**Kick-off: collaborative arm for parcel depots**

The national postal operator is about to tender for six-axis collaborative robot arms. They will lift parcels from roll cages onto sorters while staff work beside them, two shifts a day. Heavy parcels at full reach occur in every shift. Other depot and warehouse customers will share the type, and we plan 600 arms a year.

What the arm must do:

- Carry 12 kg at the tool face, gripper included, at 1304 mm reach (shoulder axis to last axis, arm stretched).
- Turn every joint at 100°/s or more, and the last three at 150°/s.
- Turn the base and the tool at least 300° each way, and every other joint at least 150°, with no loose cable outside.
- Return to a taught point within ±0.05 mm.
- Weigh no more than 40 kg, so that two people can set it up.
- Run from the depots' 48 V cabinets on about 500 W in normal work, through an 8-pin M23 connector.
- Keep out dust and splashes to IP54.
- Hold its load in any pose when the supply fails, and let staff free a trapped colleague without power.
- Provide safety functions to PL d under ISO 10218-1.

It stands on existing pedestals: 220 mm plates with four M8 holes on a 170 mm circle and two 8 mm dowels on a 180 mm circle. Grippers are bought separately. They fit ISO 9409-1-50-4-M6 and plug into a 12-pin M12 socket with 24 V, digital and analogue signals and RS485.

Depot technicians must be able to change a wrist joint on site without cutting or re-crimping wires.

This is a middle-priced product. We have our own machining, sheet metal, painting, assembly and electronics test. Regular suppliers cover forging, casting, moulding, rubber, extrusion, plating, heat treatment, circuit boards, drives and standard parts.

**Design reasoning**

**What the stretched arm asks**

I size the joints for the arm held level, with the last axis at full reach. At 1304 mm the payload asks 12 × 9.81 × 1.304 = 154 N m of the shoulder. I estimate the arm's own weight at another 127 N m, so about 281 N m in all. The elbow sees 12 × 9.81 × 0.689 = 81 N m from the payload and about 129 N m in all. The wrist's worst lever to the tool face is 156 mm, which gives 18 N m, or about 21 with its own parts.

Motors in the base with belts to the wrist would lighten the arm, but three belt runs would have to pass three turning joints, and a wrist could not be changed alone. I put a complete drive in each joint and build one layout in three sizes: large for base and shoulder, medium for the elbow, small for the three wrists.

The links are 615 and 572 mm, and the wrist adds 117. If forearm and upper arm lay in one plane, a 150° fold would make tubes of 59 and 43.5 mm radius overlap for the first (43.5 + 59 × cos 30°) / sin 30° = 189 mm of the upper arm. So I set them side by side, 131 mm apart, which leaves 28.5 mm between the tubes. A cast quarter bend brings the forearm back from the elbow's face.

**Gears without play, and a shoulder at its limit**

A planetary gear with 3 arcminutes of play would let the tool wander 1.1 mm at full reach, against ±0.05 mm allowed. I take hollow strain wave units with a crossed roller bearing built in, which also carries the next link.

| | Base, shoulder | Elbow | Wrists |
|---|---|---|---|
| Gear size, ratio | 32, 120:1 | 25, 120:1 | 17, 100:1 |
| Steady / peak, N m | 281 / 459 | 140 / 217 | 51 / 70 |
| Steady load, arm level, N m | 281 (shoulder) | 129 | 21 |
| Motor, N m | 4.3 | 1.5 | 0.75 |

At 80% gear efficiency the shoulder motor must hold 281 / (120 × 0.8) = 2.9 N m, the elbow's 1.34 and the wrist's 0.26. Shoulder and wrist have enough. With the flange tilted outward the elbow's rises to 134 / 96 = 1.40 of 1.5, too close on estimated weights. The base carries no gravity torque on a level pedestal, so its whole 459 N m peak is there for acceleration. At the shoulder 178 N m of the peak is left to lift faster. The windings are chosen for speed: 2400 rpm through 120:1 gives 120°/s, and 3000 rpm gives 150°/s.

The shoulder gear has no steady reserve. A larger one would cure that, but the size 32 flange already measures 147 mm in a 152 mm housing and the unit weighs 4.36 kg. Both large modules would grow, and the weight limit would suffer. Without a larger gear the arm falls short of the brief, so this stays open. The bearings' tilting moment ratings still have to be confirmed with the gear supplier.

**Stopping the fall**

A full friction brake adds length and weight to six joints. I use a pin that a spring pushes between six teeth of a disc on the motor shaft, and a small solenoid that draws it back 2.2 mm. One tooth pitch is 60° / 120 = 0.5° at the shoulder, so that joint lets the tool settle less than 12 mm before its pin catches.

A rigid catch would break the gear, so the disc is clamped by a wave washer and slips. In the large size, 2 × 0.13 × 620 N × 0.037 m = 6 N m at the rotor, or about 720 N m at the joint. Friction varies, so each rotor is run in and a shim sets its slip between 640 and 800 N m: above 2.2 times the load and a tenth below the gear's emergency limit of 892. The price is run-on when the arm is stopped at speed. With the cap off, a knob on the solenoid's plunger frees the joint by hand.

**Castings, tubes and one coupling**

Milling the shoulder housing from solid would start with a block of about 13 kg, most of it chips. At 600 arms a year I sand-cast the housings and the bend in A356, heat treated to T6 before machining because the housings' threads hold the gear screws. In each housing one core forms the barrel and one the branch. Pressure dies for five shapes would have too few parts to pay for them.

The straight links are extruded 6061 tube, 118 × 3 mm and 87 × 2.5 mm. A cast upper arm with 4.5 mm walls would weigh half a kilogram more over the same 366 mm. Where its ends are bored to 2.4 mm, the upper tube sees about 32 MPa when the shoulder's brake slips at 800 N m, against about 240 at yield. Turned fittings are bonded into the ends, and that bond still has to be tested.

Every module joins the next by a spigot in a neck, clocked by a pin and held by radial countersunk screws. Axial bolts would need a flange outside the housing. In the large size 16 M4 screws share the torque: 800 / 0.0685 / 16 = 730 N each when the brake slips at its upper limit. The same 800 N m bends the upper arm's root, where the worst screw sees about twice that. Its seat and thread in aluminium still have to be worked out. A rubber band hides the screws, and at each turning gap it presses a split nylon ring against the moving face. The caps are moulded PC-ABS with a soft rim moulded on, which seals in the housing's bore.

The base is turned from thick 6061 tube, 200 mm across, with the pedestal's holes outside its neck. Output flanges are 7075, and rotor shafts are 42CrMo4 with ground seats.

**Wires through the middle**

Each joint has a fixed path for the cable on its axis: an aluminium tube that turns with the output, 21 mm in bore for the larger joints and 13 mm in the wrists. Slip rings would avoid twist, but would have to carry supply and data six times over. A full turn over a wrist's tube, 109.9 mm long with its end bushes, twists the wires 3280° per metre, against the 3950° that the AWG26 wire bears. In the base and shoulder the tube alone would ask 2500° of AWG20 wires that bear 2550°, so I let them run on past it to bring the twist down to 2250°. How many turns the wires last has to be tested.

A round drive board sits behind each motor. Its chips read one magnet ring on the rotor and one on the cable tube, so the joint angle is measured after the gear. A second processor with its own angle reader and supply watches the first and can drop the brake. The tool flange holds a small board for the gripper's 24 V and signals, and a lit button.

**Putting it together and taking it apart**

The stator is bonded in from the cap end, and the gear is screwed in from the output end. The rotor follows with its brake already set, then output flange and cable tube, bearing plate, brake pin and solenoid, and the board between the two encoder hubs. Modules are stacked from the base upward, and the harness tails are passed through the cable tubes on the way. Bands and caps close last. The wrists' plugs pass their tubes whole. The heavy power plug of base and shoulder does not, so its contacts go into their housing afterwards.

**Against the brief**

- Payload and reach: 12 kg at 1304 mm isn't shown, since an estimated 281 N m takes the shoulder gear's whole 281, even while the flange isn't tilted outward. Tilting it outward at full stretch puts its face at 1343 mm and adds about 5 N m, which only the peak rating covers. For a steady hold there the target is missed, and the limit is about 11.6 kg. With the load's centre 100 mm further out, the limit is 11 kg. So the shoulder, but not the base, needs the next larger gear, good for 281 + 5 = 286 N m without end and a tenth over, since the arm's weight is estimated. Its added weight must fit in the 5 kg left. The elbow's gear carries up to 134 of its 140 N m, so the forearm and wrists have to be weighed before that gear and its motor can stay.
- Gear life: work that stays at full load and reach leaves (178/281)³, about a quarter, of the shoulder gear's rated life, and (87/129)³, about three tenths, of the elbow gear's. For two-shift duty this is the main weakness. The larger shoulder gear will ease the first; the elbow's life has to be worked out for a real shift.
- Speed: met for one joint at a time while nobody is within reach or close to it, 120°/s at base and shoulder, 150 at the elbow, 180 at the wrists. Beside staff it is missed, since 30°/s is then the limit. That stays open: it takes a brake that stops the arm sooner, or your answer on whether slower lifts will do.
- Range: met, ±360° and ±168° at the elbow. There are no hard stops; the controller must keep the links apart.
- Repeatability: to be tested.
- Mass: met as modelled, at a specified 33.5 kg. My tally of the groups is nearer 35, so the first arm goes on the scales. Scaled up from size 32, a size 40 shoulder gear adds 4.36 × ((40 / 32)³ − 1) = 4.2 kg. That leaves 0.8 kg for its wider housing, so with it the 40 kg is not shown until that module is drawn and weighed.
- Supply: not yet shown. 48 V × 10.4 A = 499 W is planned for normal work, and has to be measured. The controller must slow moves that would draw more than 20 A.
- IP54: to be tested.
- Holding without power: met at rest, once each joint has settled by up to one tooth and a short slip. From full speed at full reach I estimate 20° of run-on at the shoulder, nearly half a metre at the tool. This is to be tested. Each joint's second processor must therefore hold the speed to 30°/s, unless a floor scanner wired to the cabinet reports that nobody is within reach, or near enough to get there before the arm has slowed. At 30°/s the run-on falls to about 0.5 + 20 / 4² + 0.5 × 281 / (640 − 281) = 2.1°, or 50 mm, counting the speed gained in falling one tooth. The pin's own delay comes on top, and has to be measured. Lifts beside people get slower. Neither this limit nor the scanner is in the model yet.
- Freeing a person: missed. It can be done by hand, but three cap screws come out first, and someone must hold the arm up. The time and force are to be tested. Each cap needs a sealed pull for the plunger's knob, worked from outside without tools. It must lie sunk, so that no parcel or sleeve can catch it and drop the arm, and let the pin spring back when let go. Its form has to be worked out: the spring pushes the pin in with only 1.2 N, so the pull's seal must not drag on the plunger, and in the wrists the knob stands 31 mm off the axis, under the edge of a cap crown of 30.5 mm radius.
- PL d: not yet shown. The two channels exist in hardware; firmware, the speed limit's included, and proof are still to come.
- Pedestal, gripper and connectors: met, with a 200 mm foot on the 220 mm plate and its holes on the 170 and 180 mm circles.
- Wrist change without re-crimping: met, since the leads between wrists unplug at both ends.
- Price: not costed. Gears and motors have to be quoted for 600 arms a year first.

The model that follows still lacks the larger shoulder gear and the outside pull. Both hold up its release, and so does the speed limit until it is proven: the gear because you asked for 12 kg, the others because staff work beside the arm.

design.py (build123d, millimetres) builds the pieces and their assembly, and ends with product, the parts list, where each made piece names the folder of its shop programs. Its other words: bodies: what moves as one, the first standing still; joins: how the copies of a body hold; joints: a tree, each at 0 in the pose drawn; stops: copies that meet at the end of a range; couples: gears, screws, belts and cables; springs: their two ends; order: each copy with the way it comes from, and how far; show: about six seconds of the product at work; stands: false if it is held, hung or bolted down; mounted: what a wall, door or bench holds; yearly: how many are made in a year; spec: the ratings, loads, sizes and flows of such a product; drives: what moves each axis; tools: tool points with their payload; harnesses: wires and cables with their ends, holds and runs, cut to length. Part 1 of 3:

FILE: design.py
"""Six-axis collaborative arm: 12 kg, 1304 mm. Three sizes of joint module (gear sizes 32, 25 and 17) share one layout."""
import functools
import math
from types import SimpleNamespace as Sizes

from build123d import *


# ---------------------------------------------------------------- axes and pose
SHOULDER_HEIGHT = 185
UPPER_ARM = 615
FOREARM = 572
UPPER_ARM_OFFSET = 188  # middle plane of the upper arm, beside the base axis
FOREARM_OFFSET = 57
WRIST_STEP = 117  # from one wrist housing's middle to the next
TOOL_REACH = 103
UPPER_ARM_LEAN = 45  # back from upright
FOREARM_RISE = 25  # above level
TURN_LIMIT = 360
ELBOW_LIMIT = 168

# ---------------------------------------------------------------- fits, threads, screws
LEAD = 0.5  # lead-in chamfer
EDGE = 0.3  # lead-in on thin walls
SLIP = 0.02  # off a pilot's radius
BOND = 0.03  # glue line
PITCH = {2: 0.4, 2.5: 0.45, 3: 0.5, 4: 0.7, 5: 0.8, 6: 1}
CLEAR = {2.5: 2.9, 3: 3.4, 4: 4.5, 5: 5.5, 8: 9}
CAP_HEAD = {2.5: (4.5, 2), 3: (5.5, 2.5), 4: (7, 3), 5: (8.5, 4)}  # ISO 4762: head, key
SUNK_HEAD = {3: (6.72, 2), 4: (8.96, 2.5)}  # ISO 10642: head, key
SUNK = 0.2  # a countersunk head lies this far under the surface
STUD = 6  # thread of the M3 standoffs
STANDOFF_FLATS = 5.5
BUTTON_HEAD = (5.7, 1.65, 2)  # ISO 7380 M3: head, height, key

# ---------------------------------------------------------------- couplings: a spigot in a neck, clocked by a pin in a slot, with radial screws under a band
NOSE = 2  # the neck runs on past its groove
BORE_RUN_OUT = 5  # the neck's bore runs on past the groove
SPIGOT_PLAY = 0.05  # off its radius
COLLAR = 2.5  # shoulder that the neck stops on
LARGE_PIN = Sizes(d=4, length=10, proud=4)  # ISO 2338 m6, pressed into a reamed hole
SMALL_PIN = Sizes(d=3, length=8, proud=3)
COUPLING_32 = Sizes(r=76, neck=73, spigot=68.5, groove=10.5, front=9, m=4, screw=12, screw_z=-4.6, count=16, pin=LARGE_PIN)
COUPLING_25 = Sizes(r=60, neck=57, spigot=52.5, groove=10.5, front=9, m=4, screw=12, screw_z=-4.6, count=12, pin=LARGE_PIN)
COUPLING_17 = Sizes(r=44, neck=41.5, spigot=38, groove=8, front=7, m=3, screw=10, screw_z=-3.5, count=10, pin=SMALL_PIN)
COUPLING_FOREARM = Sizes(r=52, neck=49.5, spigot=45, groove=10.5, front=9, m=4, screw=12, screw_z=-4.6, count=12, pin=LARGE_PIN)
GLIDE_WALL = 1.6
GLIDE_SPLIT = 1
GLIDE_GAP = 0.05  # film of grease to the turning housing
BAND_GRIP = 0.3  # a band, 50 Shore A, is moulded this much under its seat's radius
BAND_PUSH = 0.6  # and this much wider than the room behind the glide ring

# ---------------------------------------------------------------- bought gear units and motors
# A gear's torques: rated at 2000 rpm, the most that it may carry on average without end, the peak at start and stop, and the most in an emergency stop.
# Size 32 is the largest that a 152 housing takes. At full reach it holds 12 kg on the tool face, and 11 kg with their centre 100 further out.
GEAR_32 = Sizes(size=32, flange=147, thick=11, circle=132, m=5, screw=20, body=115, depth=32.5, out=25, length=64.5, bore=36, shaft=44,
                face=97, out_circle=72, out_screw=12, hub=54, hub_circle=45, hub_m=4, ratio=120, rated=178, average=281, peak=459, momentary=892, grams=4360)
GEAR_25 = Sizes(size=25, flange=115, thick=9, circle=102, m=4, screw=16, body=90, depth=27.5, out=21, length=54.5, bore=29, shaft=35,
                face=76, out_circle=57, out_screw=12, hub=42, hub_circle=35.5, hub_m=3, ratio=120, rated=87, average=140, peak=217, momentary=395, grams=2040)
GEAR_17 = Sizes(size=17, flange=84, thick=7, circle=74, m=3, screw=12, body=64, depth=28.5, out=20, length=55.5, bore=19, shaft=24,
                face=54, out_circle=40, out_screw=8, hub=32, hub_circle=25.5, hub_m=3, ratio=100, rated=31, average=51, peak=70, momentary=143, grams=1000)
GEAR_SCREWS = 12
ROTOR_SCREWS = 6
INPUT_THREAD = 4.5
SHAFT_PROUD = 1  # the input shaft stands out of the output face
GEAR_EFFICIENCY = 0.8
MOTOR_32 = Sizes(d=115, stack=25, overhang=6.5, gap_d=87, bore=72, rim=2.8, slots=24, poles=28, torque=4.3, rpm=2400, grams=(549, 370, 367))
MOTOR_25 = Sizes(d=85, stack=14, overhang=5.5, gap_d=63, bore=51, rim=2.2, slots=18, poles=20, torque=1.5, rpm=3000, grams=(177, 175, 127))
MOTOR_17 = Sizes(d=70, stack=10, overhang=5, gap_d=51, bore=40, rim=2, slots=18, poles=20, torque=0.75, rpm=3500, grams=(89, 103, 72))
AIR_GAP = 0.6

# ---------------------------------------------------------------- inside of every joint
# A joint's own frame: z along its axis, from the housing's output face toward the cap; +x toward its branch.
OUTPUT_FACE = -2
OUTPUT_PILOT = 1.5
OUTPUT_PLAY = 0.04  # on the radius of the flange's pilot, which goes onto the bought gear together with the dowel
TUBE_SHOULDER = OUTPUT_FACE - SHAFT_PROUD - 0.5
ROTOR_WEB = 4
DISC_THICK = 1.5
DISC_TEETH = 6
DISC_PLAY = 0.15
DISC_GUARD = Sizes(gap=0.8, wall=1.2, deep=5)  # skirt of the wrist's bearing plate, round the disc and down to the windings
SHIM = 0.5
SHIM_SET = "0.2 to 0.8 in steps of 0.05"  # the shim under the circlip sets the brake's slip
WAVE_HIGH = 1.5  # brake's wave washer, as fitted
PRELOAD_HIGH, PRELOAD_NEWTONS = 1.2, 40  # bearing's wave washer, as fitted
WAVE_PRESS = 0.1
PLATE_THICK = 6
PLATE_PLAY = 0.035  # off the radius of its turned rim
PLATE_STEP, PLATE_SEAT = 0.5, 4  # its seat is narrower than the chamber, and so deep
PLATE_SCREW = 12
PLATE_SCREW_ANGLES = (80, 180, 280)
POST_ANGLES = (0, 120, 240)
BRAKE_ANGLE = 100
TIE_ANGLE = 268
HUB_WALL = 1.5
MOTOR_HUB = Sizes(pitch=1, thread=4.5, bearing=9, deep=12.5)  # fine thread, tube bearing's front face and pilot, from the shaft's end inward
JOINT_HUB = Sizes(pitch=0.75, pilot=3)
OVER_THREAD = 0.05  # on the radius of what passes a hub's thread
GAP_SHIM = 1  # under each hub; it is chosen with a depth gauge, so that the magnet ring lies within 0.05 of its gap
GAP_SHIM_SET = "0.2 to 1.8 in steps of 0.1"
BEARING_BOND = 0.015  # retaining compound round the tube bearing, whose aluminium seat grows faster than it does
THREAD_RELIEF = 1.5
SPANNER_HOLE = 2.5  # two in each hub, for a straight pin driver
MAGNET_THICK = 1
READ_GAP = 1.5  # board to magnet ring; the reader chip takes 1 of it
BOARD_THICK = 1.6
BRACKET_WALL = 1.5
BRACKET_FOOT = 3.8  # half its width
BRACKET_PEG = 6
SLEEVE_D = 4.5
BRACKET_LIFT = 4.6  # its arms pass over the board's low parts
TUBE_PAST_BOARD = 10.5
TUBE_BUSH = Sizes(wall=0.8, length=5, rim=1, high=1.2)
HEAT_BLOCK = Sizes(angle=42, long=20, thick=3, nose=31.5, post=(41.5, 47), screws=(50.6, 5.5), toe=54.5)  # under the bridge; nose to toe are radii
GAP_PAD, GAP_PAD_SQUEEZE = 1, 0.2
PIN_D = 5
PIN_STROKE = 2.2
PIN_TIP = -7.5  # brake heights count from the bearing plate's back face; drawn released
PIN_COLLAR, PIN_COLLAR_D = (3.2, 4), 6.8
PIN_TAIL, PIN_TAIL_D = 4, 2
SPRING_D, SPRING_WIRE, SPRING_COILS, SPRING_FITTED, SPRING_FREE = 5.6, 0.45, 4.5, 4, 8  # 2.7 N with the pin drawn, 1.2 N with it in
BUSH_D, BUSH_CUP_D, BUSH_BORE, BUSH_NOSE = 8, 10, 7.3, -7.4
NOSE_M, NOSE_PITCH, NOSE_LENGTH = 8, 0.75, 3  # the solenoid's thread
SOLENOID_D, SOLENOID_LENGTH, SOLENOID_LEADS = 11, 13, 8.5  # its leads leave the side, at this height
SOLENOID_OHMS, SOLENOID_PULL = 60, 2.4  # newtons with the pin in, the coil at 100 C and the bus at 43 V: twice the spring's
SOLENOID_NOSE = PIN_COLLAR[1] + SPRING_FITTED
SOLENOID_SEAT = SOLENOID_NOSE + NOSE_LENGTH
PLUNGER_D, PLUNGER_TOP, PLUNGER_CONE = 4, SOLENOID_SEAT + 9, 1
RELEASE_ROD, RELEASE_KNOB = 1.5, (4.5, 1)
# An encoder's reader fixes the width of the poles, and how far the nonius track lies inside the master track.
LARGE_ENCODER = Sizes(reader="iC-MU", pole=1.28, pairs=64, apart=3.6, ring=(20.5, 28))
SMALL_ENCODER = Sizes(reader="iC-MU150", pole=1.5, pairs=32, apart=3.6, ring=(10, 17))
# tube, bore, seat: radii of the cable tube; slim: length of its rear seat, for the bearing and the joint hub; spanner: radius of the motor hub's holes
LARGE_BOARD = Sizes(r=55, hole=14, posts=51, notch_angle=20, notch=8, brake=37, saddle=25, encoder=LARGE_ENCODER,
                    tube=14, bore=10.5, seat=12.5, slim=70, thread=24, bearing=("6805", 37, 7), spanner=15.5, snap=Sizes(thick=1.5, wide=2.3, groove=38, slot=1.6))
SMALL_BOARD = Sizes(r=39.5, hole=10, posts=35.5, notch_angle=24, notch=6.5, brake=31, saddle=16, encoder=SMALL_ENCODER,
                    tube=9, bore=6.5, seat=8.5, slim=50, thread=16, bearing=("6803", 26, 5), spanner=19.5, snap=Sizes(thick=1, wide=1.75, groove=26.7, slot=1.1))
SADDLE = Sizes(long=14, wide=9, high=5.5, floor=3.2, screw=8, boss=10)  # screwed tie mount in a branch, facing the next joint's cable tube
SADDLE_REACH = SADDLE.screw + SUNK - SADDLE.floor

# ---------------------------------------------------------------- caps
CAP_SLANT = 12
CAP_WALL = 2.5
CAP_SEAT = 2  # under a screw's head
SEAL_WALL = 1.6
SEAL_ROUND = 3
GASKET, GASKET_SQUEEZE = 2.4, 0.5  # 30 Shore A
SKIRT_WALL, SKIRT_SEAL, SKIRT_SQUEEZE = 1.4, 1.2, 0.3  # the skirt plugs the chamber, with the seal round it
CAP_BOSS = (3.1, 4.3)  # radii of the screw's well and of its boss
SLOPE = math.tan(math.radians(CAP_SLANT))


def joint_sizes(guarded=False, tie_boss=None, pocket_round=0, **given):
    """A joint's named sizes, with the heights of its stack worked out from them."""
    j = Sizes(guarded=guarded, tie_boss=tie_boss, pocket_round=pocket_round, **given)
    j.r = j.coupling.r
    j.seam = j.tee + j.end
    j.seat = OUTPUT_FACE + j.gear.out
    j.gear_end = j.seat + j.gear.depth
    j.input_end = OUTPUT_FACE + j.gear.length
    j.stack = j.gear_end + 2 + j.motor.overhang
    j.stack_end = j.stack + j.motor.stack
    j.disc = j.stack_end + j.motor.overhang + 2
    j.disc_r = j.pin + 0.5
    j.clip_z = j.disc + DISC_THICK + 2 * SHIM + WAVE_HIGH
    j.plate = j.disc + DISC_THICK + 2
    j.plate_back = j.plate + PLATE_THICK
    j.plate_r = j.chamber - PLATE_STEP
    j.board_z = j.plate_back + j.standoff
    j.board_top = j.board_z + BOARD_THICK
    j.hub_seat = j.board_z - READ_GAP - MAGNET_THICK - HUB_WALL
    j.shaft_end = j.hub_seat - GAP_SHIM
    j.shaft_bore = j.bearing[0] / 2 - HUB_WALL
    j.hub_thread = 2 * j.shaft_bore + MOTOR_HUB.pitch
    j.hub_z = j.shaft_end - MOTOR_HUB.deep
    j.steady_z = j.shaft_end - MOTOR_HUB.bearing
    j.bearing_end = j.shaft_end - 2
    j.bearing_z = j.bearing_end - j.bearing[2]
    j.tube_step = j.board_top + READ_GAP - GAP_SHIM
    j.tube_end = j.board_z + TUBE_PAST_BOARD
    j.post_foot = j.board_top + BRACKET_WALL if j.posts == j.board.posts else j.plate_back
    j.post_lengths = [j.post_high if a == 0 else j.post_low for a in POST_ANGLES]
    j.mouth = j.shoulder + j.coupling.groove  # where the next housing's face stands, along the branch
    return j


# tee: the branch's axis; end: from there to the cap; shoulder: the branch's length; washer: across, thick, newtons, waves; preload: thick, waves. From chamber on
SIZE_32 = dict(gear=GEAR_32, motor=MOTOR_32, coupling=COUPLING_32, board=LARGE_BOARD, crown=58, cap_high=11, speed=120,
               chamber=72, bearing=(60, 75, 7), preload=(0.5, 5), brake_seat=70, clip=(2.5, 67, 2.65, 8.1, 6.6), washer=(82, 1, 620, 5), pin=49, tooth=8, shaft_wall=3, skirt=7,
               standoff=15, posts=66, plate_m=4, plate_circle=66, pocket_from=20)
BASE_JOINT = joint_sizes(tee=83, end=73, branch=75, shoulder=91.5, blend=14, post_high=60, post_low=40, tie_boss=(58, -34, 80), pocket_round=20, **SIZE_32)
SHOULDER = joint_sizes(tee=86, end=65, branch=74.5, shoulder=108, blend=20, post_high=55, post_low=35, **SIZE_32)
ELBOW = joint_sizes(tee=61, end=58, branch=59, shoulder=72, blend=10, gear=GEAR_25, motor=MOTOR_25, coupling=COUPLING_25, board=LARGE_BOARD,
                    crown=44, cap_high=11, speed=150, chamber=56.5, bearing=(45, 55, 6), preload=(0.5, 4), brake_seat=50, clip=(2, 47, 2.15, 6.9, 5.1),
                    washer=(60, 0.9, 380, 4), pin=37, tooth=5, shaft_wall=2, skirt=5,
                    standoff=12, posts=51, post_high=30, post_low=15, plate_m=3, plate_circle=52, pocket_from=18)
WRIST = joint_sizes(tee=54, end=52, branch=43.5, shoulder=55, blend=10, gear=GEAR_17, motor=MOTOR_17, coupling=COUPLING_17, board=SMALL_BOARD,
                    crown=30.5, cap_high=10, speed=180, chamber=41, bearing=(35, 44, 5), preload=(0.4, 4), brake_seat=40, clip=(1.75, 37.5, 1.85, 6, 4.4),
                    washer=(49, 0.5, 120, 4), pin=31, tooth=4, shaft_wall=1.5, skirt=4, guarded=True, tie_boss=(38, -22, 57),
                    standoff=10, posts=35.5, post_high=20, post_low=10, plate_m=2.5, plate_circle=38, pocket_from=18)
CAST_WALL = 4.5
BEND_WALL = 4
RELIEF_WALL = 4

# ---------------------------------------------------------------- links; lengths count from the axis of the joint at their root
UPPER = Sizes(length=UPPER_ARM, r=59, wall=3, root=COUPLING_32, start=SHOULDER.shoulder, band_end=129, flare_r=71, flare_end=162, far=ELBOW)
FORE = Sizes(length=FOREARM, r=43.5, wall=2.5, root=COUPLING_FOREARM, start=66, band_end=84, flare_r=51, flare_end=114, far=WRIST)
TUBE_LAP = 20  # spigot inside a tube's end
TUBE_BOND = 0.15  # epoxy round that spigot
TUBE_SKIM = 0.6  # bored out of the extruded wall at each end
TUBE_LAND = 3  # the spigot's root centres the tube
TUBE_SEAM = (0.8, 0.3)  # width and depth of the line along each side
BEND_DROP = UPPER_ARM_OFFSET - FOREARM_OFFSET - ELBOW.tee  # from the elbow housing's face to the forearm's axis

# ---------------------------------------------------------------- base
BASE_R = 100
BASE_TOP = SHOULDER_HEIGHT - BASE_JOINT.tee
BASE_FLARE = [(BASE_R, 25, 14), (80, 44, 22), (COUPLING_32.r, 62, 60)]
BOLT_CIRCLE, BOLT_RECESS, BOLT_SEAT = 170, 16, 18
BOLT_ANGLES = (45, 135, 225, 315)
DOWEL_CIRCLE, BASE_DOWEL = 180, (8, 10)  # H7
COVER_R, COVER_THICK, COVER_CIRCLE, COVER_RECESS = 79, 3, 149, 3.5
COVER_ANGLES = [45 * (k + 0.5) for k in range(8)]
BASE_O_RING = Sizes(bore=139, cord=1.5, wide=2, deep=1.15)  # with its groove
BASE_SOCKET = Sizes(z=72, seat=74.5, flat=28, m=20, pitch=1.5, tail=14)  # M23 socket at the back

# ---------------------------------------------------------------- tool flange, in the frame of the last joint
TOOL_FACE = WRIST.tee - TOOL_REACH
PILOT_D, PILOT_HIGH, RECESS_D, RECESS_DEEP, TOOL_CIRCLE, TOOL_M, TOOL_THREAD, TOOL_DOWEL = 63, 6.5, 31.5, 6, 50, 6, 8, 6  # ISO 9409-1-50-4-M6
TOOL_SEAM = -40.5
TOOL_SPIGOT, TOOL_HOLLOW = 10, 30  # length, and radius inside
TOOL_FLOOR = -36
TOOL_COUPLING = Sizes(neck=COUPLING_17.r, spigot=COUPLING_17.spigot, m=3, screw=10, screw_z=TOOL_SEAM + 4, count=4, pin=SMALL_PIN)
TOOL_O_RING = Sizes(bore=73, cord=1, wide=1.5, root=36.7, z=-32.4)  # with its groove
TOOL_LAND = Sizes(r=37.5, lead=(-34.5, -33.6))  # the ring seals in a narrower bore, and so passes clear of the screw holes
TOOL_STUDS = ((22, -8), (-22, 8))
TOOL_STANDOFF = 6
TOOL_BOARD = (36, 46)  # radius, and width over its flats
TOOL_TIE = Sizes(at=(1, 6), apart=7, d=3)  # two holes for the tie of the bus
PORT_Z, PORT_SEAT = -22, 42.5
BUTTON_M, BUTTON_HOLE, BUTTON_FLAT = 12, 12.2, 17
TOOL_SOCKET = Sizes(flat=21, m=16, pitch=1.5, tail=15)  # M12 socket
TOOL_PINS = ("+24V", "+24V", "GND", "GND", "DI1", "DI2", "DO1", "DO2", "AI", "AO", "RS485_A", "RS485_B")
BUTTON_PINS = ("BUTTON", "GND", "LAMP_FEED", "LAMP")


# ================================================================ helpers
def polar(r, angle, z=0):
    return Vector(r * math.cos(math.radians(angle)), r * math.sin(math.radians(angle)), z)


def contour(corners):
    """Lines (a, b) and arcs (a, b, middle, radius) through corners (r, z); a third number rounds the corner, or chamfers it if negative."""
    cuts = []
    for before, here, after in zip(corners[-1:] + corners[:-1], corners, corners[1:] + corners[:1]):
        p, size = Vector(here[:2]), here[2] if len(here) > 2 else 0
        u, v = (Vector(before[:2]) - p).normalized(), (Vector(after[:2]) - p).normalized()
        half = math.radians(u.get_angle(v)) / 2
        back = size / math.tan(half) if size > 0 else -size
        middle = p + (u + v).normalized() * (size / math.sin(half) - size) if size > 0 else None
        cuts.append((p + u * back, p + v * back, middle, size))
    edges = []
    for (a, b, middle, size), following in zip(cuts, cuts[1:] + cuts[:1]):
        if size:
            edges.append((a, b, middle, size) if size > 0 else (a, b))
        if (following[0] - b).length > 1e-6:
            edges.append((b, following[0]))
    return edges


def half_section(corners, plane=Plane.XZ):
    """The sketch of a turned piece."""
    with BuildSketch(plane) as section:
        with BuildLine():
            for a, b, *arc in contour(corners):
                ThreePointArc(a, arc[0], b) if arc else Line(a, b)
        make_face()
    return section.sketch


def turned(corners):
    with BuildPart() as piece:
        revolve(half_section(corners), Axis.Z)
    return piece.part


def ring(inner, outer, low, high):
    return turned([(inner, low), (outer, low), (outer, high), (inner, high)])


def o_ring(o):
    with BuildPart() as seal:
        Torus((o.bore + o.cord) / 2, o.cord / 2)
    return seal.part


def tap_depths(m, reach):
    """Depth of the thread and of its drilled hole, for a screw that goes in by reach."""
    return round(reach + 1.5 * PITCH[m] + 0.05, 1), round(reach + 3.2 * PITCH[m] + 0.1, 1)


def drill_point(d):
    return d / 2 / math.tan(math.radians(59))


@functools.cache
def tapped(m, reach):
    """The room of a blind tapped hole under z = 0."""
    (thread, drilled), core = tap_depths(m, reach), (m - PITCH[m]) / 2
    return turned([(0, 0.2), (m / 2, 0.2), (m / 2, -thread), (core, -thread), (core, -drilled), (0, -drilled - drill_point(2 * core))])


def radial(r, angle, z):
    """A place on a cylinder, with its z pointing outward."""
    return Plane(polar(r, angle, z), x_dir=(0, 0, 1), z_dir=polar(1, angle)).location


def circle_of(diameter, count, z, flip=False):
    return [Location(polar(diameter / 2, 360 * k / count, z), (180 * flip, 0, 0)) for k in range(count)]


def coupling_places(c, r):
    return [radial(r, 360 * (k + 0.5) / c.count, c.screw_z) for k in range(c.count)]


def coupling_reach(c):
    return c.screw + SUNK - (c.neck - c.spigot)


def countersink(m):
    return round(SUNK_HEAD[m][0] + 2 * SUNK, 2)


def neck_hole(c):
    """The room of a countersunk hole through a neck."""
    mouth, bore = countersink(c.m) / 2, CLEAR[c.m] / 2
    return turned([(0, 0.1), (mouth + 0.1, 0.1), (bore, bore - mouth), (bore, c.spigot - c.neck - 1), (0, c.spigot - c.neck - 1)])


def reamed(d, depth):
    """The room of a blind dowel hole: drilled 0.2 under and a little deeper, then reamed."""
    core = d / 2 - 0.1
    return turned([(0, 0), (d / 2, 0), (d / 2, -depth), (core, -depth), (core, -depth - 1), (0, -depth - 1 - drill_point(2 * core))])


def pin_place(c):
    return radial(c.spigot, 0, c.screw_z)


def pin_hole(c):
    return pin_place(c) * reamed(c.pin.d, c.pin.length - c.pin.proud)


def pin_slot_sizes(c):
    """Width of the neck's slot for the pin, its floor, and the radii of the middles of its round ends."""
    return c.pin.d + 2 * SLIP, c.screw_z - c.pin.d / 2 - EDGE, c.spigot - c.pin.d, c.spigot + c.pin.proud + LEAD


def pin_slot(c):
    wide, floor, inner, outer = pin_slot_sizes(c)
    with BuildPart() as slot:
        with BuildSketch(Plane(((inner + outer) / 2, 0, floor))):
            SlotCenterToCenter(outer - inner, wide)
        extrude(amount=10)
    return slot.part


def neck_corners(c, z=0):
    """From the groove's root over the nose into the bore."""
    return [(c.neck, z - c.groove), (c.neck, z + NOSE, -LEAD), (c.spigot, z + NOSE, -LEAD)]


def spigot_corners(c):
    return [(c.spigot - SPIGOT_PLAY, -c.front, -LEAD), (c.spigot - SPIGOT_PLAY, NOSE)]


def slanted(height):
    """The plane of a cap's seam, or one parallel to it."""
    return Plane(Pos(0, 0, height) * Rot(0, -CAP_SLANT, 0))


def branch_place(j):
    """The frame of the coupling on a housing's branch."""
    return Plane((j.mouth, 0, j.tee), x_dir=(0, 0, 1), z_dir=(1, 0, 0)).location


# ================================================================ housings
def tee_body(j, past=0):
    """Barrel and branch with the blend between them, longer than the housing at both ends of the barrel."""
    with BuildPart() as tee:
        with BuildSketch(Plane((0, 0, -30), x_dir=(-1, 0, 0), z_dir=(0, 0, 1))):
            Circle(j.r)
        extrude(amount=2 * j.tee + 70)
        with BuildSketch(Plane((0, 0, j.tee), x_dir=(0, 0, 1), z_dir=(1, 0, 0))):
            Circle(j.branch)
        extrude(amount=j.shoulder + past)
        fillet([e for e in tee.edges() if e.geom_type not in (GeomType.CIRCLE, GeomType.LINE)], j.blend)
    return tee.part


def front_bore(j):
    """Skirt, seat and pilot of the gear unit, and the land behind it."""
    skirt, land = j.gear.flange / 2 + 0.2, j.motor.d / 2 - j.motor.rim + 1
    return [(skirt, 0), (skirt, j.seat), (j.gear.body / 2 + SLIP, j.seat, -LEAD), (j.gear.body / 2 + SLIP, j.gear_end + 0.5), (land, j.gear_end + 0.5)]


def rear_bore(j):
    """Seats of the stator and of the bearing plate, and the chamber for the board."""
    stator = j.motor.d / 2 + BOND
    return [(front_bore(j)[-1][0], j.stack), (stator, j.stack), (stator, j.plate, -LEAD), (j.plate_r, j.plate), (j.plate_r, j.plate + PLATE_SEAT),
            (j.chamber, j.plate + PLATE_SEAT + PLATE_STEP), (j.chamber, j.seam + j.r / 3)]


def relief_span(j):
    """From behind the gear's screws to the web of the stator's shoulder."""
    return j.seat + j.gear.screw - j.gear.thick + 6, j.stack - RELIEF_WALL


def barrel_relief(j):
    """The cored room between the gear's pilot and the stator's seat."""
    (low, high), skin = relief_span(j), j.r - RELIEF_WALL
    with BuildPart() as relief:
        revolve(half_section([(0, low), (skin, low, 3), (skin, high, 3), (0, high)], Plane.XZ.rotated((0, 0, 180))), Axis.Z)
    return relief.part


def saddle_place(j):
    """On the tie boss. The wires run along x, aslant toward the bearing plate's notch."""
    return Plane(j.tie_boss, x_dir=(0, -1, 1), z_dir=(1, 0, 0)).location


def branch_pocket(j):
    """The cored room in the branch, which draws along it. It passes the stator's seat and opens into the chamber behind it."""
    wall, (tapped_to, web), boss = max(j.gear.body, j.motor.d) / 2 + CAST_WALL, relief_span(j), SADDLE.boss / 2
    with BuildPart() as pocket:
        with BuildSketch(Plane((j.pocket_from, 0, j.tee), x_dir=(0, 0, 1), z_dir=(1, 0, 0))):
            Circle(j.coupling.spigot + 1)
        extrude(amount=j.shoulder - 3 - j.pocket_from)
        if j.pocket_round:  # here the base's branch passes the shoulder's torque into the stator's seat
            fillet(pocket.edges().filter_by(GeomType.CIRCLE).sort_by(Axis.X)[0], j.pocket_round)
        revolve(half_section([(0, 0), (j.r + 2, 0), (j.r + 2, j.seat + 4), (j.gear.circle / 2 + CAST_WALL, tapped_to), (j.pocket_from / 2, tapped_to), (j.pocket_from / 2, web),
                              (wall, web), (wall, j.plate - 1), (0, j.plate - 1)]), Axis.Z, mode=Mode.SUBTRACT)
        with Locations((j.pocket_from, 0, j.stack_end + 0.5)):  # way for the motor's leads
            Box(wall + 1 - j.pocket_from, j.r, j.plate - j.stack_end, align=(Align.MIN, Align.CENTER, Align.MIN))
        if j.tie_boss:
            add(saddle_place(j) * turned([(0, -14), (boss + 1, -14), (boss, 0), (0, 0)]), mode=Mode.SUBTRACT)
    return pocket.part


def housing(j):
    c, g = j.coupling, j.gear
    with BuildPart() as body:
        add(tee_body(j))
        split(bisect_by=Plane.XY)
        split(bisect_by=slanted(j.seam), keep=Keep.BOTTOM)
        with Locations(branch_place(j)):
            add(ring(0, c.spigot, -c.groove - BORE_RUN_OUT, 0), mode=Mode.SUBTRACT)
            add(turned([*neck_corners(c), (c.spigot, -c.groove)]))
        add(branch_pocket(j), mode=Mode.SUBTRACT)
        add(barrel_relief(j), mode=Mode.SUBTRACT)
        bore = [*front_bore(j), *rear_bore(j)]
        revolve(half_section([(0, 0), *bore, (0, bore[-1][1])], Plane.XZ.rotated((0, 0, 180))), Axis.Z, mode=Mode.SUBTRACT)
        with Locations(*[branch_place(j) * p for p in coupling_places(c, c.neck)]):
            add(neck_hole(c), mode=Mode.SUBTRACT)
        add(branch_place(j) * pin_slot(c), mode=Mode.SUBTRACT)
        with Locations(*circle_of(g.circle, GEAR_SCREWS, j.seat, flip=True)):
            add(tapped(g.m, g.screw - g.thick), mode=Mode.SUBTRACT)
        with Locations(*[polar(j.plate_circle, a, j.plate) for a in PLATE_SCREW_ANGLES]):
            add(tapped(j.plate_m, PLATE_SCREW - PLATE_THICK), mode=Mode.SUBTRACT)
        if j.tie_boss:
            add(saddle_place(j) * tapped(3, SADDLE_REACH), mode=Mode.SUBTRACT)
    return body.part


# ================================================================ caps; their origin lies on the joint's axis, in the seam
def slanted_loft(rows):
    """A body that is round in plan, through rows (radius, height) parallel to the seam."""
    with BuildPart() as body:
        for r, height in rows:
            with BuildSketch(slanted(height)):
                Ellipse(r / math.cos(math.radians(CAP_SLANT)), r, rotation=180)
        loft(ruled=True)
    return body.part


def slanted_disc(r, low, high):
    with BuildPart() as disc:
        Cylinder(r, 2 * r, rotation=(0, 0, 180))
        split(bisect_by=slanted(low))
        split(bisect_by=slanted(high), keep=Keep.BOTTOM)
    return disc.part


def bevelled_disc(rows):
    """Upright from the first row to the second, and sloping in to the third."""
    (r, foot), (_, lip), (crown, top) = rows
    rise = LEAD * (top - lip) / (r - crown)
    with BuildPart() as disc:
        add(slanted_disc(r, foot, top))
        add(slanted_loft([(r + LEAD, foot - 1), (r + LEAD, lip - rise), (crown - LEAD, top + rise)]), mode=Mode.INTERSECT)
    return disc.part


def skirt_radius(j):
    return j.chamber + SKIRT_SQUEEZE - SKIRT_SEAL


def cap_rows(j):
    """Rows of the hard shell's outside, of its inside, and of the seal's outside."""
    foot, step, rim = GASKET - GASKET_SQUEEZE, j.cap_high - SEAL_WALL - 0.4, j.r - SEAL_WALL - 0.2
    outside = [(rim, foot), (rim, foot + 0.8), (j.crown - 1, step + 0.4)]
    bore = skirt_radius(j) - SKIRT_WALL
    inside = [(bore + 0.15, -j.skirt - 1), (bore, foot + 0.4), (j.crown - CAP_WALL, step - 1.7), (j.crown - CAP_WALL - 2, j.cap_high - CAP_WALL)]
    seal = [(j.r - 0.2, -GASKET_SQUEEZE), (j.r - 0.2, foot + 1.4), (j.crown - 1, j.cap_high - 0.3)]
    return outside, inside, seal


def cap_screw_seats(j):
    return [polar(j.posts, a, j.post_foot + length + CAP_SEAT - j.seam) for a, length in zip(POST_ANGLES, j.post_lengths)]


def cap_wells(j):
    return [Pos(p) * turned([(0, -CAP_SEAT), (CLEAR[3] / 2, -CAP_SEAT), (CLEAR[3] / 2, 0), (CAP_BOSS[0], 0), (CAP_BOSS[0] + 0.3, 16), (0, 16)]) for p in cap_screw_seats(j)]


def cap_bosses(j):
    """Three bosses from the posts up into the middle of the wall."""
    outside, inside, _ = cap_rows(j)
    middle = [((a[0] + b[0]) / 2, (a[1] + b[1]) / 2) for a, b in zip([*outside[1:], (j.crown, j.cap_high)], inside[1:])]
    in_skirt = skirt_radius(j) - SKIRT_WALL / 2
    with BuildPart() as bosses:
        with Locations(*cap_screw_seats(j)):
            add(turned([(0, -CAP_SEAT), (CAP_BOSS[1], -CAP_SEAT), (CAP_BOSS[1] + 0.3, 14), (0, 14)]))
        add(slanted_loft([(in_skirt, -8), (in_skirt, middle[0][1] + 0.4), *middle[1:]]), mode=Mode.INTERSECT)
    return bosses.part


def cap_form(j):
    """The shell's outside: a bevelled disc with a raised crown, on a skirt that stiffens its rim."""
    outside = cap_rows(j)[0]
    with BuildPart() as form:
        add(bevelled_disc(outside))
        add(slanted_disc(j.crown, outside[1][1], j.cap_high))
        add(slanted_loft([(skirt_radius(j) - 0.15, -j.skirt), (skirt_radius(j), outside[0][1] + 0.4)]))
    return form.part


def cap(j):
    with BuildPart() as shell:
        add(cap_form(j))
        add(slanted_loft(cap_rows(j)[1]), mode=Mode.SUBTRACT)
        add(cap_bosses(j))
        add(cap_wells(j), mode=Mode.SUBTRACT)
    return shell.part


def seal_plug(j):
    """The seal's outside round the skirt, with its lead-in."""
    r = j.chamber + SKIRT_SQUEEZE
    return slanted_loft([(j.chamber - EDGE, LEAD - j.skirt), (r - 0.08, 2 - j.skirt), (r, 0)])


def seal_form(j):
    """The bumper's outside, with its rounded shoulder."""
    rows = cap_rows(j)[2]
    with BuildPart() as form:
        add(bevelled_disc(rows))
        fillet([edge for edge in form.edges() if all(abs(slanted(rows[1][1]).to_local_coords(edge @ t).Z) < 0.05 for t in (0, 0.5))], SEAL_ROUND)
    return form.part


def cap_seal(j):
    """Soft bumper on the cap's shoulder. It runs under the rim and down the skirt, where it seals in the chamber's bore even if the cap bows."""
    with BuildPart() as rim:
        add(seal_form(j))
        add(seal_plug(j))
        add(cap_form(j), mode=Mode.SUBTRACT)
        add(cap_wells(j), mode=Mode.SUBTRACT)
    return rim.part


# ================================================================ turned pieces of a joint, in the joint's frame
def output_flange_section(j):
    c, g, bore = j.coupling, j.gear, j.board.seat
    back, floor, pilot = NOSE + COLLAR, OUTPUT_FACE + OUTPUT_PILOT, g.face / 2 + OUTPUT_PLAY
    return [(bore, -c.front, -LEAD), *spigot_corners(c), (c.spigot + COLLAR, NOSE, -EDGE), (c.spigot + COLLAR, back, -EDGE), (g.body / 2 + 1, back, -LEAD),
            (g.body / 2 + 1, floor), (pilot, floor, -EDGE), (pilot, OUTPUT_FACE), (g.shaft / 2 + 1, OUTPUT_FACE), (g.shaft / 2 + 1, TUBE_SHOULDER), (bore, TUBE_SHOULDER, -0.2)]


def output_dowel(j):
    return polar(j.gear.out_circle / 2, 180 / GEAR_SCREWS, OUTPUT_FACE)


def output_flange(j):
    c = j.coupling
    with BuildPart() as flange:
        revolve(half_section(output_flange_section(j)), Axis.Z)
        with PolarLocations(j.gear.out_circle / 2, GEAR_SCREWS):
            Hole(CLEAR[j.gear.m] / 2)
        with Locations(*coupling_places(c, c.spigot)):
            add(tapped(c.m, coupling_reach(c)), mode=Mode.SUBTRACT)
        with Locations(output_dowel(j)):
            Hole(c.pin.d / 2)
        add(pin_hole(c), mode=Mode.SUBTRACT)
    return flange.part


def pilot_end(j):
    return j.board_top + READ_GAP + JOINT_HUB.pilot


def cable_tube_section(j, relief=True):
    """Bonded into the output flange; its far end runs in the motor hub's bearing, and ends in the joint hub's shoulder, pilot and thread."""
    b, front, shoulder = j.board, -j.coupling.front, pilot_end(j)
    journal, crest, slim = b.seat - 0.01, b.thread / 2, j.tube_end - b.slim
    neck = [(crest - LEAD, shoulder), (crest - LEAD, shoulder + THREAD_RELIEF), (crest, shoulder + THREAD_RELIEF)] if relief else [(crest, shoulder + THREAD_RELIEF)]
    return [(b.bore, front, -EDGE), (b.seat - SLIP, front, -EDGE), (b.seat - SLIP, TUBE_SHOULDER), (b.tube, TUBE_SHOULDER), (b.tube, slim), (journal, slim),
            (journal, j.tube_step), (crest + OVER_THREAD, j.tube_step), (crest + OVER_THREAD, shoulder), *neck, (crest, j.tube_end, -EDGE), (b.bore, j.tube_end, -EDGE)]


def cable_tube(j):
    return turned(cable_tube_section(j))


def rotor_shaft_section(j, groove=True):
    g, front, web = j.gear, j.input_end - 4, j.input_end + ROTOR_WEB
    magnets, collar, brake, journal = j.motor.bore / 2 - BOND, j.motor.bore / 2 + 3, j.brake_seat / 2 - 0.03, j.bearing[0] / 2 + 0.005
    bore, mouth, (_, groove_d, slot, _, _) = j.shaft_bore, j.hub_thread / 2 + OVER_THREAD, j.clip  # the mouth takes the hub's collar when its shim is thin
    # The groove is that of DIN 471. In the wrist the land behind it is 1.2 wide, less than the standard's: it bears only the washer's push.
    clip = [(brake, j.clip_z + j.clip[0] - slot), (groove_d / 2, j.clip_z + j.clip[0] - slot), (groove_d / 2, j.clip_z + j.clip[0]), (brake, j.clip_z + j.clip[0])]
    return [(g.hub / 2 + SLIP, front, -LEAD), (magnets, front, -LEAD), (magnets, j.stack_end + 2), (collar, j.stack_end + 2, -EDGE), (collar, j.disc, -EDGE), (brake, j.disc),
            *(clip if groove else []), (brake, j.bearing_z - 0.5, -EDGE), (journal + 1.2, j.bearing_z - 0.5), (journal + 1.2, j.bearing_z), (journal, j.bearing_z),
            (journal, j.shaft_end, -EDGE), (mouth, j.shaft_end), (mouth, j.shaft_end - GAP_SHIM), (bore, j.shaft_end - THREAD_RELIEF),
            (bore, web), (g.bore / 2, web), (g.bore / 2, j.input_end), (g.hub / 2 + SLIP, j.input_end)]


def rotor_hollow(j):
    """Radius and ends of the recess that lightens the shaft under its magnets."""
    return j.motor.bore / 2 - j.shaft_wall, j.input_end + ROTOR_WEB + 0.5, j.disc - j.shaft_wall


def rotor_shaft(j):
    with BuildPart() as shaft:
        revolve(half_section(rotor_shaft_section(j)), Axis.Z)
        add(ring(0, *rotor_hollow(j)), mode=Mode.SUBTRACT)
        with Locations((0, 0, j.shaft_end)):
            Hole(j.hub_thread / 2, MOTOR_HUB.thread + THREAD_RELIEF)
        with Locations(*circle_of(j.gear.hub_circle, ROTOR_SCREWS, j.input_end + ROTOR_WEB)):
            Hole(CLEAR[j.gear.hub_m] / 2, ROTOR_WEB + 1)
    return shaft.part


def guard_radii(j):
    return j.disc_r + DISC_GUARD.gap, j.disc_r + DISC_GUARD.gap + DISC_GUARD.wall


def bearing_plate_section(j):
    seat, rim, lip = j.bearing[1] / 2 + 0.01, j.plate_r - PLATE_PLAY, j.bearing_end + PRELOAD_HIGH
    recess, deep = j.clip[1] / 2 + j.clip[3] + 1, j.clip_z + j.clip[0] + 0.75
    (inner, outer), hem = guard_radii(j), j.plate - DISC_GUARD.deep
    guard = [(inner, j.plate), (inner, hem, -EDGE), (outer, hem, -EDGE), (outer, j.plate)] if j.guarded else []
    return [(recess, j.plate, -EDGE), *guard, (rim, j.plate, -LEAD), (rim, j.plate_back, -EDGE), (seat + 3, j.plate_back), (seat + 3, lip + 1.2, -EDGE),
            (seat - 2, lip + 1.2, -LEAD), (seat - 2, lip), (seat, lip), (seat, deep, -EDGE), (recess, deep)]


def cable_notches(j):
    """Middles of the two notches in the bearing plate: motor leads, then bus. They end outside the disc's guard."""
    r = guard_radii(j)[1] + EDGE + j.board.notch if j.guarded else j.chamber - j.board.notch / 2
    return [polar(r, side * j.board.notch_angle, j.plate) for side in (1, -1)]


def bearing_plate(j):
    with BuildPart() as plate:
        revolve(half_section(bearing_plate_section(j)), Axis.Z)
        if j.guarded:  # the guard is open at the brake's bush, where the housing's wall stands behind it
            with Locations(polar(j.pin, BRAKE_ANGLE, j.plate)):
                Cylinder(BUSH_CUP_D / 2, DISC_GUARD.deep, align=(Align.CENTER, Align.CENTER, Align.MAX), mode=Mode.SUBTRACT)
        with Locations(*cable_notches(j)):
            Hole(j.board.notch)
        with Locations(*[polar(j.plate_circle, a, j.plate) for a in PLATE_SCREW_ANGLES]):
            Hole(CLEAR[j.plate_m] / 2)
        with Locations(*[polar(r, a, j.plate) for r in {j.posts, j.board.posts} for a in POST_ANGLES]):
            Hole(3 / 2)
        with Locations(polar(j.pin, BRAKE_ANGLE, j.plate)):
            Hole(BUSH_D / 2)
        if j.board is LARGE_BOARD:
            with Locations(*heat_screw_spots(j.plate)):
                Hole(3 / 2)
    return plate.part


def spanner_spots(r, z):
    return [polar(r, angle, z) for angle in (90, 270)]


def motor_hub_section(j, relief=True):
    """Screwed into the shaft against a shim on its collar, and centred by a pilot; it carries the magnet ring and, behind a snap ring, the cable tube's bearing.
    Its thread bears no drive torque, so 1 mm of the shaft's steel round it is enough."""
    b, end, top, snap = j.board, j.shaft_end, j.hub_seat + HUB_WALL, j.board.snap
    (inner, outer), (_, across, width), pilot, crest = b.encoder.ring, b.bearing, j.shaft_bore - SLIP, j.hub_thread / 2
    seat, floor, rim, bore = across / 2 + BEARING_BOND, j.steady_z + width, max(outer, motor_shim_radii(j)[1], b.spanner + SPANNER_HOLE), b.seat + 0.5
    neck = [(crest, end - THREAD_RELIEF), (pilot - 0.2, end - THREAD_RELIEF), (pilot - 0.2, end), (crest, end)] if relief else []
    groove = [(seat, j.steady_z), (snap.groove / 2, j.steady_z), (snap.groove / 2, j.steady_z - snap.slot), (seat, j.steady_z - snap.slot)] if relief else []
    return [(seat, j.hub_z, -EDGE), (pilot, j.hub_z, -EDGE), (pilot, end - MOTOR_HUB.thread - LEAD), (crest, end - MOTOR_HUB.thread), *neck, (crest, j.hub_seat), (rim, j.hub_seat),
            (rim, top), (inner - BOND, top), (inner - BOND, top + MAGNET_THICK, -EDGE), (bore, top + MAGNET_THICK), (bore, floor + 0.8), (seat - 1.2, floor + 0.8),
            (seat - 1.2, floor), (seat, floor), *groove]


def motor_hub(j):
    with BuildPart() as hub:
        revolve(half_section(motor_hub_section(j)), Axis.Z)
        with Locations(*spanner_spots(j.board.spanner, j.shaft_end)):
            Hole(SPANNER_HOLE / 2)
    return hub.part


def joint_hub_section(b, bore):
    """Screwed onto the cable tube against a shim on its shoulder, and centred by a pilot; heights from the board's underside."""
    (inner, outer), low, boss = b.encoder.ring, BOARD_THICK + READ_GAP, b.seat + HUB_WALL
    face, stop, pilot = low + MAGNET_THICK, low + JOINT_HUB.pilot + GAP_SHIM, b.thread / 2 + OVER_THREAD + 0.01
    return [(pilot, low, -EDGE), (inner - BOND, low, -EDGE), (inner - BOND, face), (outer, face), (outer, face + HUB_WALL), (boss, face + HUB_WALL),
            (boss, TUBE_PAST_BOARD, -EDGE), (bore / 2, TUBE_PAST_BOARD), (bore / 2, stop), (pilot, stop)]


def joint_hub_holes(b):
    return spanner_spots(b.seat + 2 * SPANNER_HOLE, BOARD_THICK + READ_GAP + MAGNET_THICK + HUB_WALL)


def joint_hub(b):
    with BuildPart() as hub:
        revolve(half_section(joint_hub_section(b, b.thread)), Axis.Z)
        with Locations(*joint_hub_holes(b)):
            Hole(SPANNER_HOLE / 2)
    return hub.part


def heat_screw_spots(z, angle=HEAT_BLOCK.angle):
    r, aside = HEAT_BLOCK.screws
    return [polar(r, angle, z) + polar(side * aside, angle + 90) for side in (-1, 1)]


def heat_block_section(j):
    """It stands on the bearing plate, and reaches over the plate's hub to the gap pad under the bridge."""
    h, top = HEAT_BLOCK, j.standoff - GAP_PAD + GAP_PAD_SQUEEZE
    return [(h.post[0], 0), (h.toe, 0), (h.toe, h.thick), (h.post[1], h.thick), (h.post[1], top), (h.nose, top), (h.nose, top - h.thick), (h.post[0], top - h.thick)]


def heat_block(j):
    with BuildPart() as block:
        extrude(half_section(heat_block_section(j)), HEAT_BLOCK.long / 2, both=True)
        with Locations(*heat_screw_spots(0, 0)):
            Hole(CLEAR[3] / 2)
    return block.part


def brake_disc_outline(j):
    """Six teeth with straight flanks, as corners for contour()."""
    tip, root, hollow, half, corners = j.disc_r, j.pin - PIN_D / 2 - 1, j.washer[0] / 2 + 1, j.tooth / 2, []
    for k in range(DISC_TEETH):
        angle = BRAKE_ANGLE + 360 * (k + 0.5) / DISC_TEETH
        for r, across in ((root, -half - 0.5), (tip, -half), (tip, half), (root, half + 0.5)):
            p = polar(r, angle) + polar(across, angle + 90)
            corners.append((p.X, p.Y, 1))
        p = polar(hollow, angle + 180 / DISC_TEETH)
        corners.append((p.X, p.Y, 20))
    return corners


def brake_disc(j):
    """A wave washer presses it against the shaft's collar; it has no key, so that it slips when the pin stops a running motor.
    Its faces run in MoS2 grease (friction 0.10 to 0.17). Each rotor is run in, and then set by the shim under its circlip to slip, taken at the joint,
    at 640 to 800 N m in size 32, 285 to 355 in size 25 and 60 to 80 in size 17: 2.2 times the load at rest or more, and at least a tenth under the gear's momentary limit."""
    with BuildPart() as disc:
        extrude(half_section(brake_disc_outline(j), Plane.XY), DISC_THICK, dir=(0, 0, 1))
        Hole(j.brake_seat / 2 + DISC_PLAY)
    return disc.part


BRAKE_PIN_SECTION = [(0, PIN_TIP), (PIN_D / 2 - SLIP, PIN_TIP, -EDGE), (PIN_D / 2 - SLIP, PIN_COLLAR[0]), *[(PIN_COLLAR_D / 2, z) for z in PIN_COLLAR],
                     (PIN_TAIL_D / 2 - SLIP, PIN_COLLAR[1]), (PIN_TAIL_D / 2 - SLIP, PIN_COLLAR[1] + PIN_TAIL, -EDGE), (0, PIN_COLLAR[1] + PIN_TAIL)]
BUSH_FLOOR = PIN_COLLAR[0] - PIN_STROKE
BUSH_THREAD = NOSE_LENGTH + 1.5
BRAKE_BUSH_SECTION = [(PIN_D / 2, BUSH_NOSE), (BUSH_D / 2 + 0.015, BUSH_NOSE, -EDGE), (BUSH_D / 2 + 0.015, 0), (BUSH_CUP_D / 2, 0),
                      (BUSH_CUP_D / 2, SOLENOID_SEAT), (BUSH_BORE / 2, SOLENOID_SEAT), (BUSH_BORE / 2, BUSH_FLOOR), (PIN_D / 2, BUSH_FLOOR, -EDGE)]


def make_brake_pin():
    return turned(BRAKE_PIN_SECTION)


def make_brake_bush():
    with BuildPart() as bush:
        revolve(half_section(BRAKE_BUSH_SECTION), Axis.Z)
        with Locations((0, 0, SOLENOID_SEAT)):
            Hole(NOSE_M / 2, BUSH_THREAD)
    return bush.part


def make_brake_spring():
    return ring(SPRING_D / 2 - SPRING_WIRE, SPRING_D / 2, 0, SPRING_FITTED)


# ================================================================ boards and cable brackets; heights from the board's underside
def board_outline(b):
    with BuildSketch() as outline:
        Circle(b.r)
        Circle(b.hole, mode=Mode.SUBTRACT)
        with Locations(*[polar(b.r - b.notch / 3, side * b.notch_angle) for side in (1, -1)]):
            Circle(b.notch, mode=Mode.SUBTRACT)
        with Locations(polar(b.brake + 15, BRAKE_ANGLE)):
            SlotCenterToCenter(30, SOLENOID_D + 2, rotation=BRAKE_ANGLE, mode=Mode.SUBTRACT)
    return outline.sketch


def drive_board(b):
    with BuildPart() as board:
        extrude(board_outline(b), BOARD_THICK)
        with Locations(*[polar(b.posts, a) for a in POST_ANGLES]):
            Hole(3.2 / 2)
    return board.part


def bracket_sizes(b):
    """Radius of the ring's bore, which is clear of the joint hub, underside of the arms, and where the finger's cable tie lies."""
    bore = b.seat + HUB_WALL + 0.7
    return bore, BOARD_THICK + BRACKET_LIFT, bore + 6.5


def bracket_peg(b):
    """Foot of the peg beside the board's notch for the bus."""
    return polar(b.r - b.notch - 3, -b.notch_angle, bracket_sizes(b)[1] + BRACKET_WALL)

def cable_bracket(b):
    """A ring on three arms, with a finger to which the bus from the cable tube is tied, and a peg for the bus from the branch."""
    (bore, arm, tie), w, foot, half = bracket_sizes(b), BRACKET_WALL, BOARD_THICK, BRACKET_FOOT
    knee, stem, peg = b.posts - half, bore + 1.6, bracket_peg(b)
    with BuildPart() as bracket:
        revolve(half_section([(bore, arm, -EDGE), (bore + 3.6, arm), (bore + 3.6, arm + w), (bore, arm + w)]), Axis.Z)
        for angle in POST_ANGLES:
            side = Plane.XZ.rotated((0, 0, angle))
            with BuildPart():
                extrude(half_section([(bore + 2, arm), (knee - w - 0.3, arm, 0.5), (knee - w, foot, 1), (b.posts + half, foot), (b.posts + half, foot + w), (knee, foot + w, 0.4),
                                      (knee - 0.3, arm + w, 1.5), (bore + 2, arm + w)], side), 4, both=True)
                extrude(half_section([(-half, foot), (half, foot), (half - 0.15, arm + w), (0.15 - half, arm + w)], Plane.YZ.rotated((0, 0, angle))), b.r + 5,
                        dir=polar(1, angle), mode=Mode.INTERSECT)
        with BuildPart():
            extrude(half_section([(stem - 0.2, arm + w), (stem + w + 0.3, arm + w), (stem + w + 0.6, b.saddle - w, 0.6), (tie + 3.5, b.saddle - w), (tie + 3.5, b.saddle),
                                  (stem + 0.5, b.saddle, 2)], Plane.XZ.rotated((0, 0, TIE_ANGLE))), 4, both=True)
            extrude(half_section([(-3, arm + w), (3, arm + w), (2.2, b.saddle), (-2.2, b.saddle)], Plane.YZ.rotated((0, 0, TIE_ANGLE))), b.r,
                    dir=polar(1, TIE_ANGLE), mode=Mode.INTERSECT)
        with Locations(Location(polar(stem + w + 0.3, TIE_ANGLE, arm), (0, 0, TIE_ANGLE))):  # nothing lies under the finger
            Box(3, 10, w, align=(Align.MIN, Align.CENTER, Align.MIN), mode=Mode.SUBTRACT)
        with Locations((peg.X + 1, 0, arm)):
            Box(5, 2 - peg.Y, w, align=(Align.MAX, Align.MAX, Align.MIN))
        with BuildSketch(Plane(peg)):
            Rectangle(2, 4)
        extrude(amount=BRACKET_PEG, taper=1.5)
        with Locations(*[polar(b.posts, a) for a in POST_ANGLES]):
            Hole(SLEEVE_D / 2 - SLIP)
    return bracket.part


def tool_board_outline():
    with BuildSketch() as outline:
        Circle(TOOL_BOARD[0])
        Rectangle(3 * TOOL_BOARD[0], TOOL_BOARD[1], mode=Mode.INTERSECT)
        with Locations(TOOL_TIE.at):
            with GridLocations(0, TOOL_TIE.apart, 1, 2):
                Circle(TOOL_TIE.d / 2, mode=Mode.SUBTRACT)
    return outline.sketch


def make_tool_board():
    with BuildPart() as board:
        extrude(tool_board_outline(), BOARD_THICK)
        with Locations(*TOOL_STUDS):
            Hole(3.2 / 2)
    return board.part


# ================================================================ rings and bands, in the frame of their coupling
def glide_seat(c):
    """Radius of the glide ring's bore, and height of its back."""
    return c.r - GLIDE_WALL, -c.groove / 2


def glide_ring(j):
    """A split ring, which the band pushes against the face of the turning housing."""
    c = j.coupling
    bore, back = glide_seat(c)
    with BuildPart() as glide:
        revolve(half_section([(bore, back), (c.r, back), (c.r - 0.05, -GLIDE_GAP), (bore + 0.05, -GLIDE_GAP)]), Axis.Z)
        extrude(half_section([(-GLIDE_SPLIT / 2, back), (GLIDE_SPLIT / 2, back), (GLIDE_SPLIT / 2 + 0.05, 0), (-GLIDE_SPLIT / 2 - 0.05, 0)], Plane.YZ), 2 * c.r,
                dir=(-1, 0, 0), mode=Mode.SUBTRACT)
    return glide.part


def joint_band_section(j):
    """It covers the coupling's screws, and its lip carries the glide ring."""
    c = j.coupling
    (lip, back), bore = glide_seat(c), c.neck - BAND_GRIP
    return [(bore, -c.groove), (c.r - 0.2, -c.groove, 0.6), (c.r - 0.2, back + BAND_PUSH), (lip, back + BAND_PUSH), (lip, -EDGE), (bore, -EDGE)]


def joint_band(j):
    return turned(joint_band_section(j))


def cone_seat(link):
    """Radius and end of the band's seat on a link's cone."""
    return link.root.spigot + 1.5, link.band_end - link.start - link.root.groove


def root_band_section(link):
    c, (seat, end), outer = link.root, cone_seat(link), link.root.neck + 2.2
    wide, narrow = c.neck - BAND_GRIP, seat - BAND_GRIP
    return [(wide, -c.groove), (outer, -c.groove), (outer - 0.3, NOSE + 2, 8), (link.flare_r + 0.3, end), (narrow, end), (narrow, NOSE), (wide, NOSE)]


def ring_collar(link):
    """Radius of the collar on which the tube's far end stops."""
    return link.r - 1


def end_band_section(link):
    c, collar = link.far.coupling, ring_collar(link) - 0.1
    return [(c.neck - BAND_GRIP, -c.groove), (link.r, -c.groove), (link.r, NOSE + COLLAR), (collar, NOSE + COLLAR), (collar, NOSE), (c.neck - BAND_GRIP, NOSE)]


def root_band(link):
    return turned(root_band_section(link))


def end_band(link):
    return turned(end_band_section(link))


# ================================================================ links
def tube_seat(link):
    return link.r - link.wall + TUBE_SKIM


def tube_spigot(link, z):
    """From the tube's end over the centring land and the glued lap into the spigot's bore."""
    land, lap = tube_seat(link) - SPIGOT_PLAY, tube_seat(link) - TUBE_BOND
    return [(land, z), (land, z + TUBE_LAND), (lap, z + TUBE_LAND + LEAD), (lap, z + TUBE_LAP, -1), (lap - 3, z + TUBE_LAP, -LEAD)]


def cone_section(link):
    c, (seat, band) = link.root, cone_seat(link)
    end, rim, drop = link.flare_end - link.start - c.groove, c.spigot - 12, link.flare_r - link.r
    spigot = tube_spigot(link, end)
    bore = spigot[-1][0]
    return [(rim, -c.front, -LEAD), *spigot_corners(c), (seat, NOSE), (seat, band), (link.flare_r, band), (link.flare_r, band + 1), (link.r, band + 12 + drop / 2, 30), (link.r, end),
            *spigot, *([(bore, NOSE + 3), (rim, 0)] if rim < bore else [(bore, band + 19), (rim, band + 12)])]


def end_ring_section(link):
    c, back = link.far.coupling, NOSE + COLLAR
    rim, spigot = c.spigot - c.screw - 1, tube_spigot(link, back)
    return [(rim, -c.front, -LEAD), *spigot_corners(c), (ring_collar(link), NOSE), (ring_collar(link), back), *spigot, (spigot[-1][0], back + 1), (c.spigot - 4, 0), (rim, 0, -LEAD)]


def tube_fitting(section, c):
    with BuildPart() as fitting:
        revolve(half_section(section), Axis.Z)
        with Locations(*coupling_places(c, c.spigot)):
            add(tapped(c.m, coupling_reach(c)), mode=Mode.SUBTRACT)
        add(pin_hole(c), mode=Mode.SUBTRACT)
    return fitting.part


def link_cone(link):
    return tube_fitting(cone_section(link), link.root)


def link_ring(link):
    return tube_fitting(end_ring_section(link), link.far.coupling)


def tube_length(link):
    return link.length - link.far.mouth - NOSE - COLLAR - link.flare_end


def tube_section(link):
    bore, seat, deep, end = link.r - link.wall, tube_seat(link), TUBE_LAP + 1, tube_length(link)
    return [(seat, 0, -EDGE), (link.r, 0), (link.r, end), (seat, end, -EDGE), (seat, end - deep), (bore, end - deep - 1), (bore, deep + 1), (seat, deep)]


def tube_seam(link, side):
    """Corners of the vee along one side."""
    wide, deep = TUBE_SEAM
    return [(side * link.r, -side * wide / 2), (side * (link.r - deep), 0), (side * link.r, side * wide / 2)]


def link_tube(link):
    with BuildPart() as tube:
        revolve(half_section(tube_section(link), Plane.YZ), Axis.Z)
        for side in (1, -1):
            extrude(half_section(tube_seam(link, side), Plane.XY), tube_length(link), dir=(0, 0, 1), mode=Mode.SUBTRACT)
    return tube.part


BEND_OUTLET = Plane((FORE.start + COUPLING_FOREARM.groove, 0, -BEND_DROP), x_dir=(0, 0, 1), z_dir=(1, 0, 0)).location


def bend_body(wall=0):
    """A quarter turn from the elbow's output into the forearm, narrowing on its way."""
    wide, narrow, steps = COUPLING_25, COUPLING_FOREARM, 8
    with BuildPart() as bend:
        for k in range(steps + 1):
            a = math.pi / 2 * k / steps
            middle = (FORE.start * (1 - math.cos(a)), 0, -wide.groove - (BEND_DROP - wide.groove) * math.sin(a))
            with BuildSketch(Plane(middle, x_dir=(math.cos(a), 0, math.sin(a)), z_dir=(math.sin(a), 0, -math.cos(a)))):
                Circle(wide.r + (narrow.r - wide.r) * math.sin(a) ** 2 - wall)
        loft()
    return bend.part


BEND_ENDS = ((Location(), COUPLING_25), (BEND_OUTLET, COUPLING_FOREARM))


def bend_room():
    """The cored hollow; it narrows to each neck."""
    with BuildPart() as room:
        add(bend_body(BEND_WALL))
        for place, c in BEND_ENDS:
            with Locations(place):
                add(turned([(c.spigot - 2, 0), (c.r, 0), (c.r, -c.groove - 7), (c.spigot - 2, -c.groove - 3)]), mode=Mode.SUBTRACT)
    return room.part


def make_elbow_bend():
    with BuildPart() as bend:
        add(bend_body())
        add(bend_room(), mode=Mode.SUBTRACT)
        for place, c in BEND_ENDS:
            with Locations(place):
                add(ring(0, c.spigot, -c.groove - BORE_RUN_OUT, 0), mode=Mode.SUBTRACT)
                add(turned([*neck_corners(c), (c.spigot, -c.groove)]))
            with Locations(*[place * p for p in coupling_places(c, c.neck)]):
                add(neck_hole(c), mode=Mode.SUBTRACT)
            add(place * pin_slot(c), mode=Mode.SUBTRACT)
    return bend.part


# ================================================================ base
BASE_SECTION = [(COVER_R + 0.3, 0), (BASE_R, 0, -LEAD), *BASE_FLARE, (COUPLING_32.r, BASE_TOP - COUPLING_32.groove, -EDGE), *neck_corners(COUPLING_32, BASE_TOP),
                (COUPLING_32.spigot, COVER_RECESS, -EDGE), (COVER_R + 0.3, COVER_RECESS)]
BASE_SOCKET_PLACE = radial(BASE_SOCKET.seat, 90, BASE_SOCKET.z)
COVER_REACH = 8 + SUNK - COVER_THICK
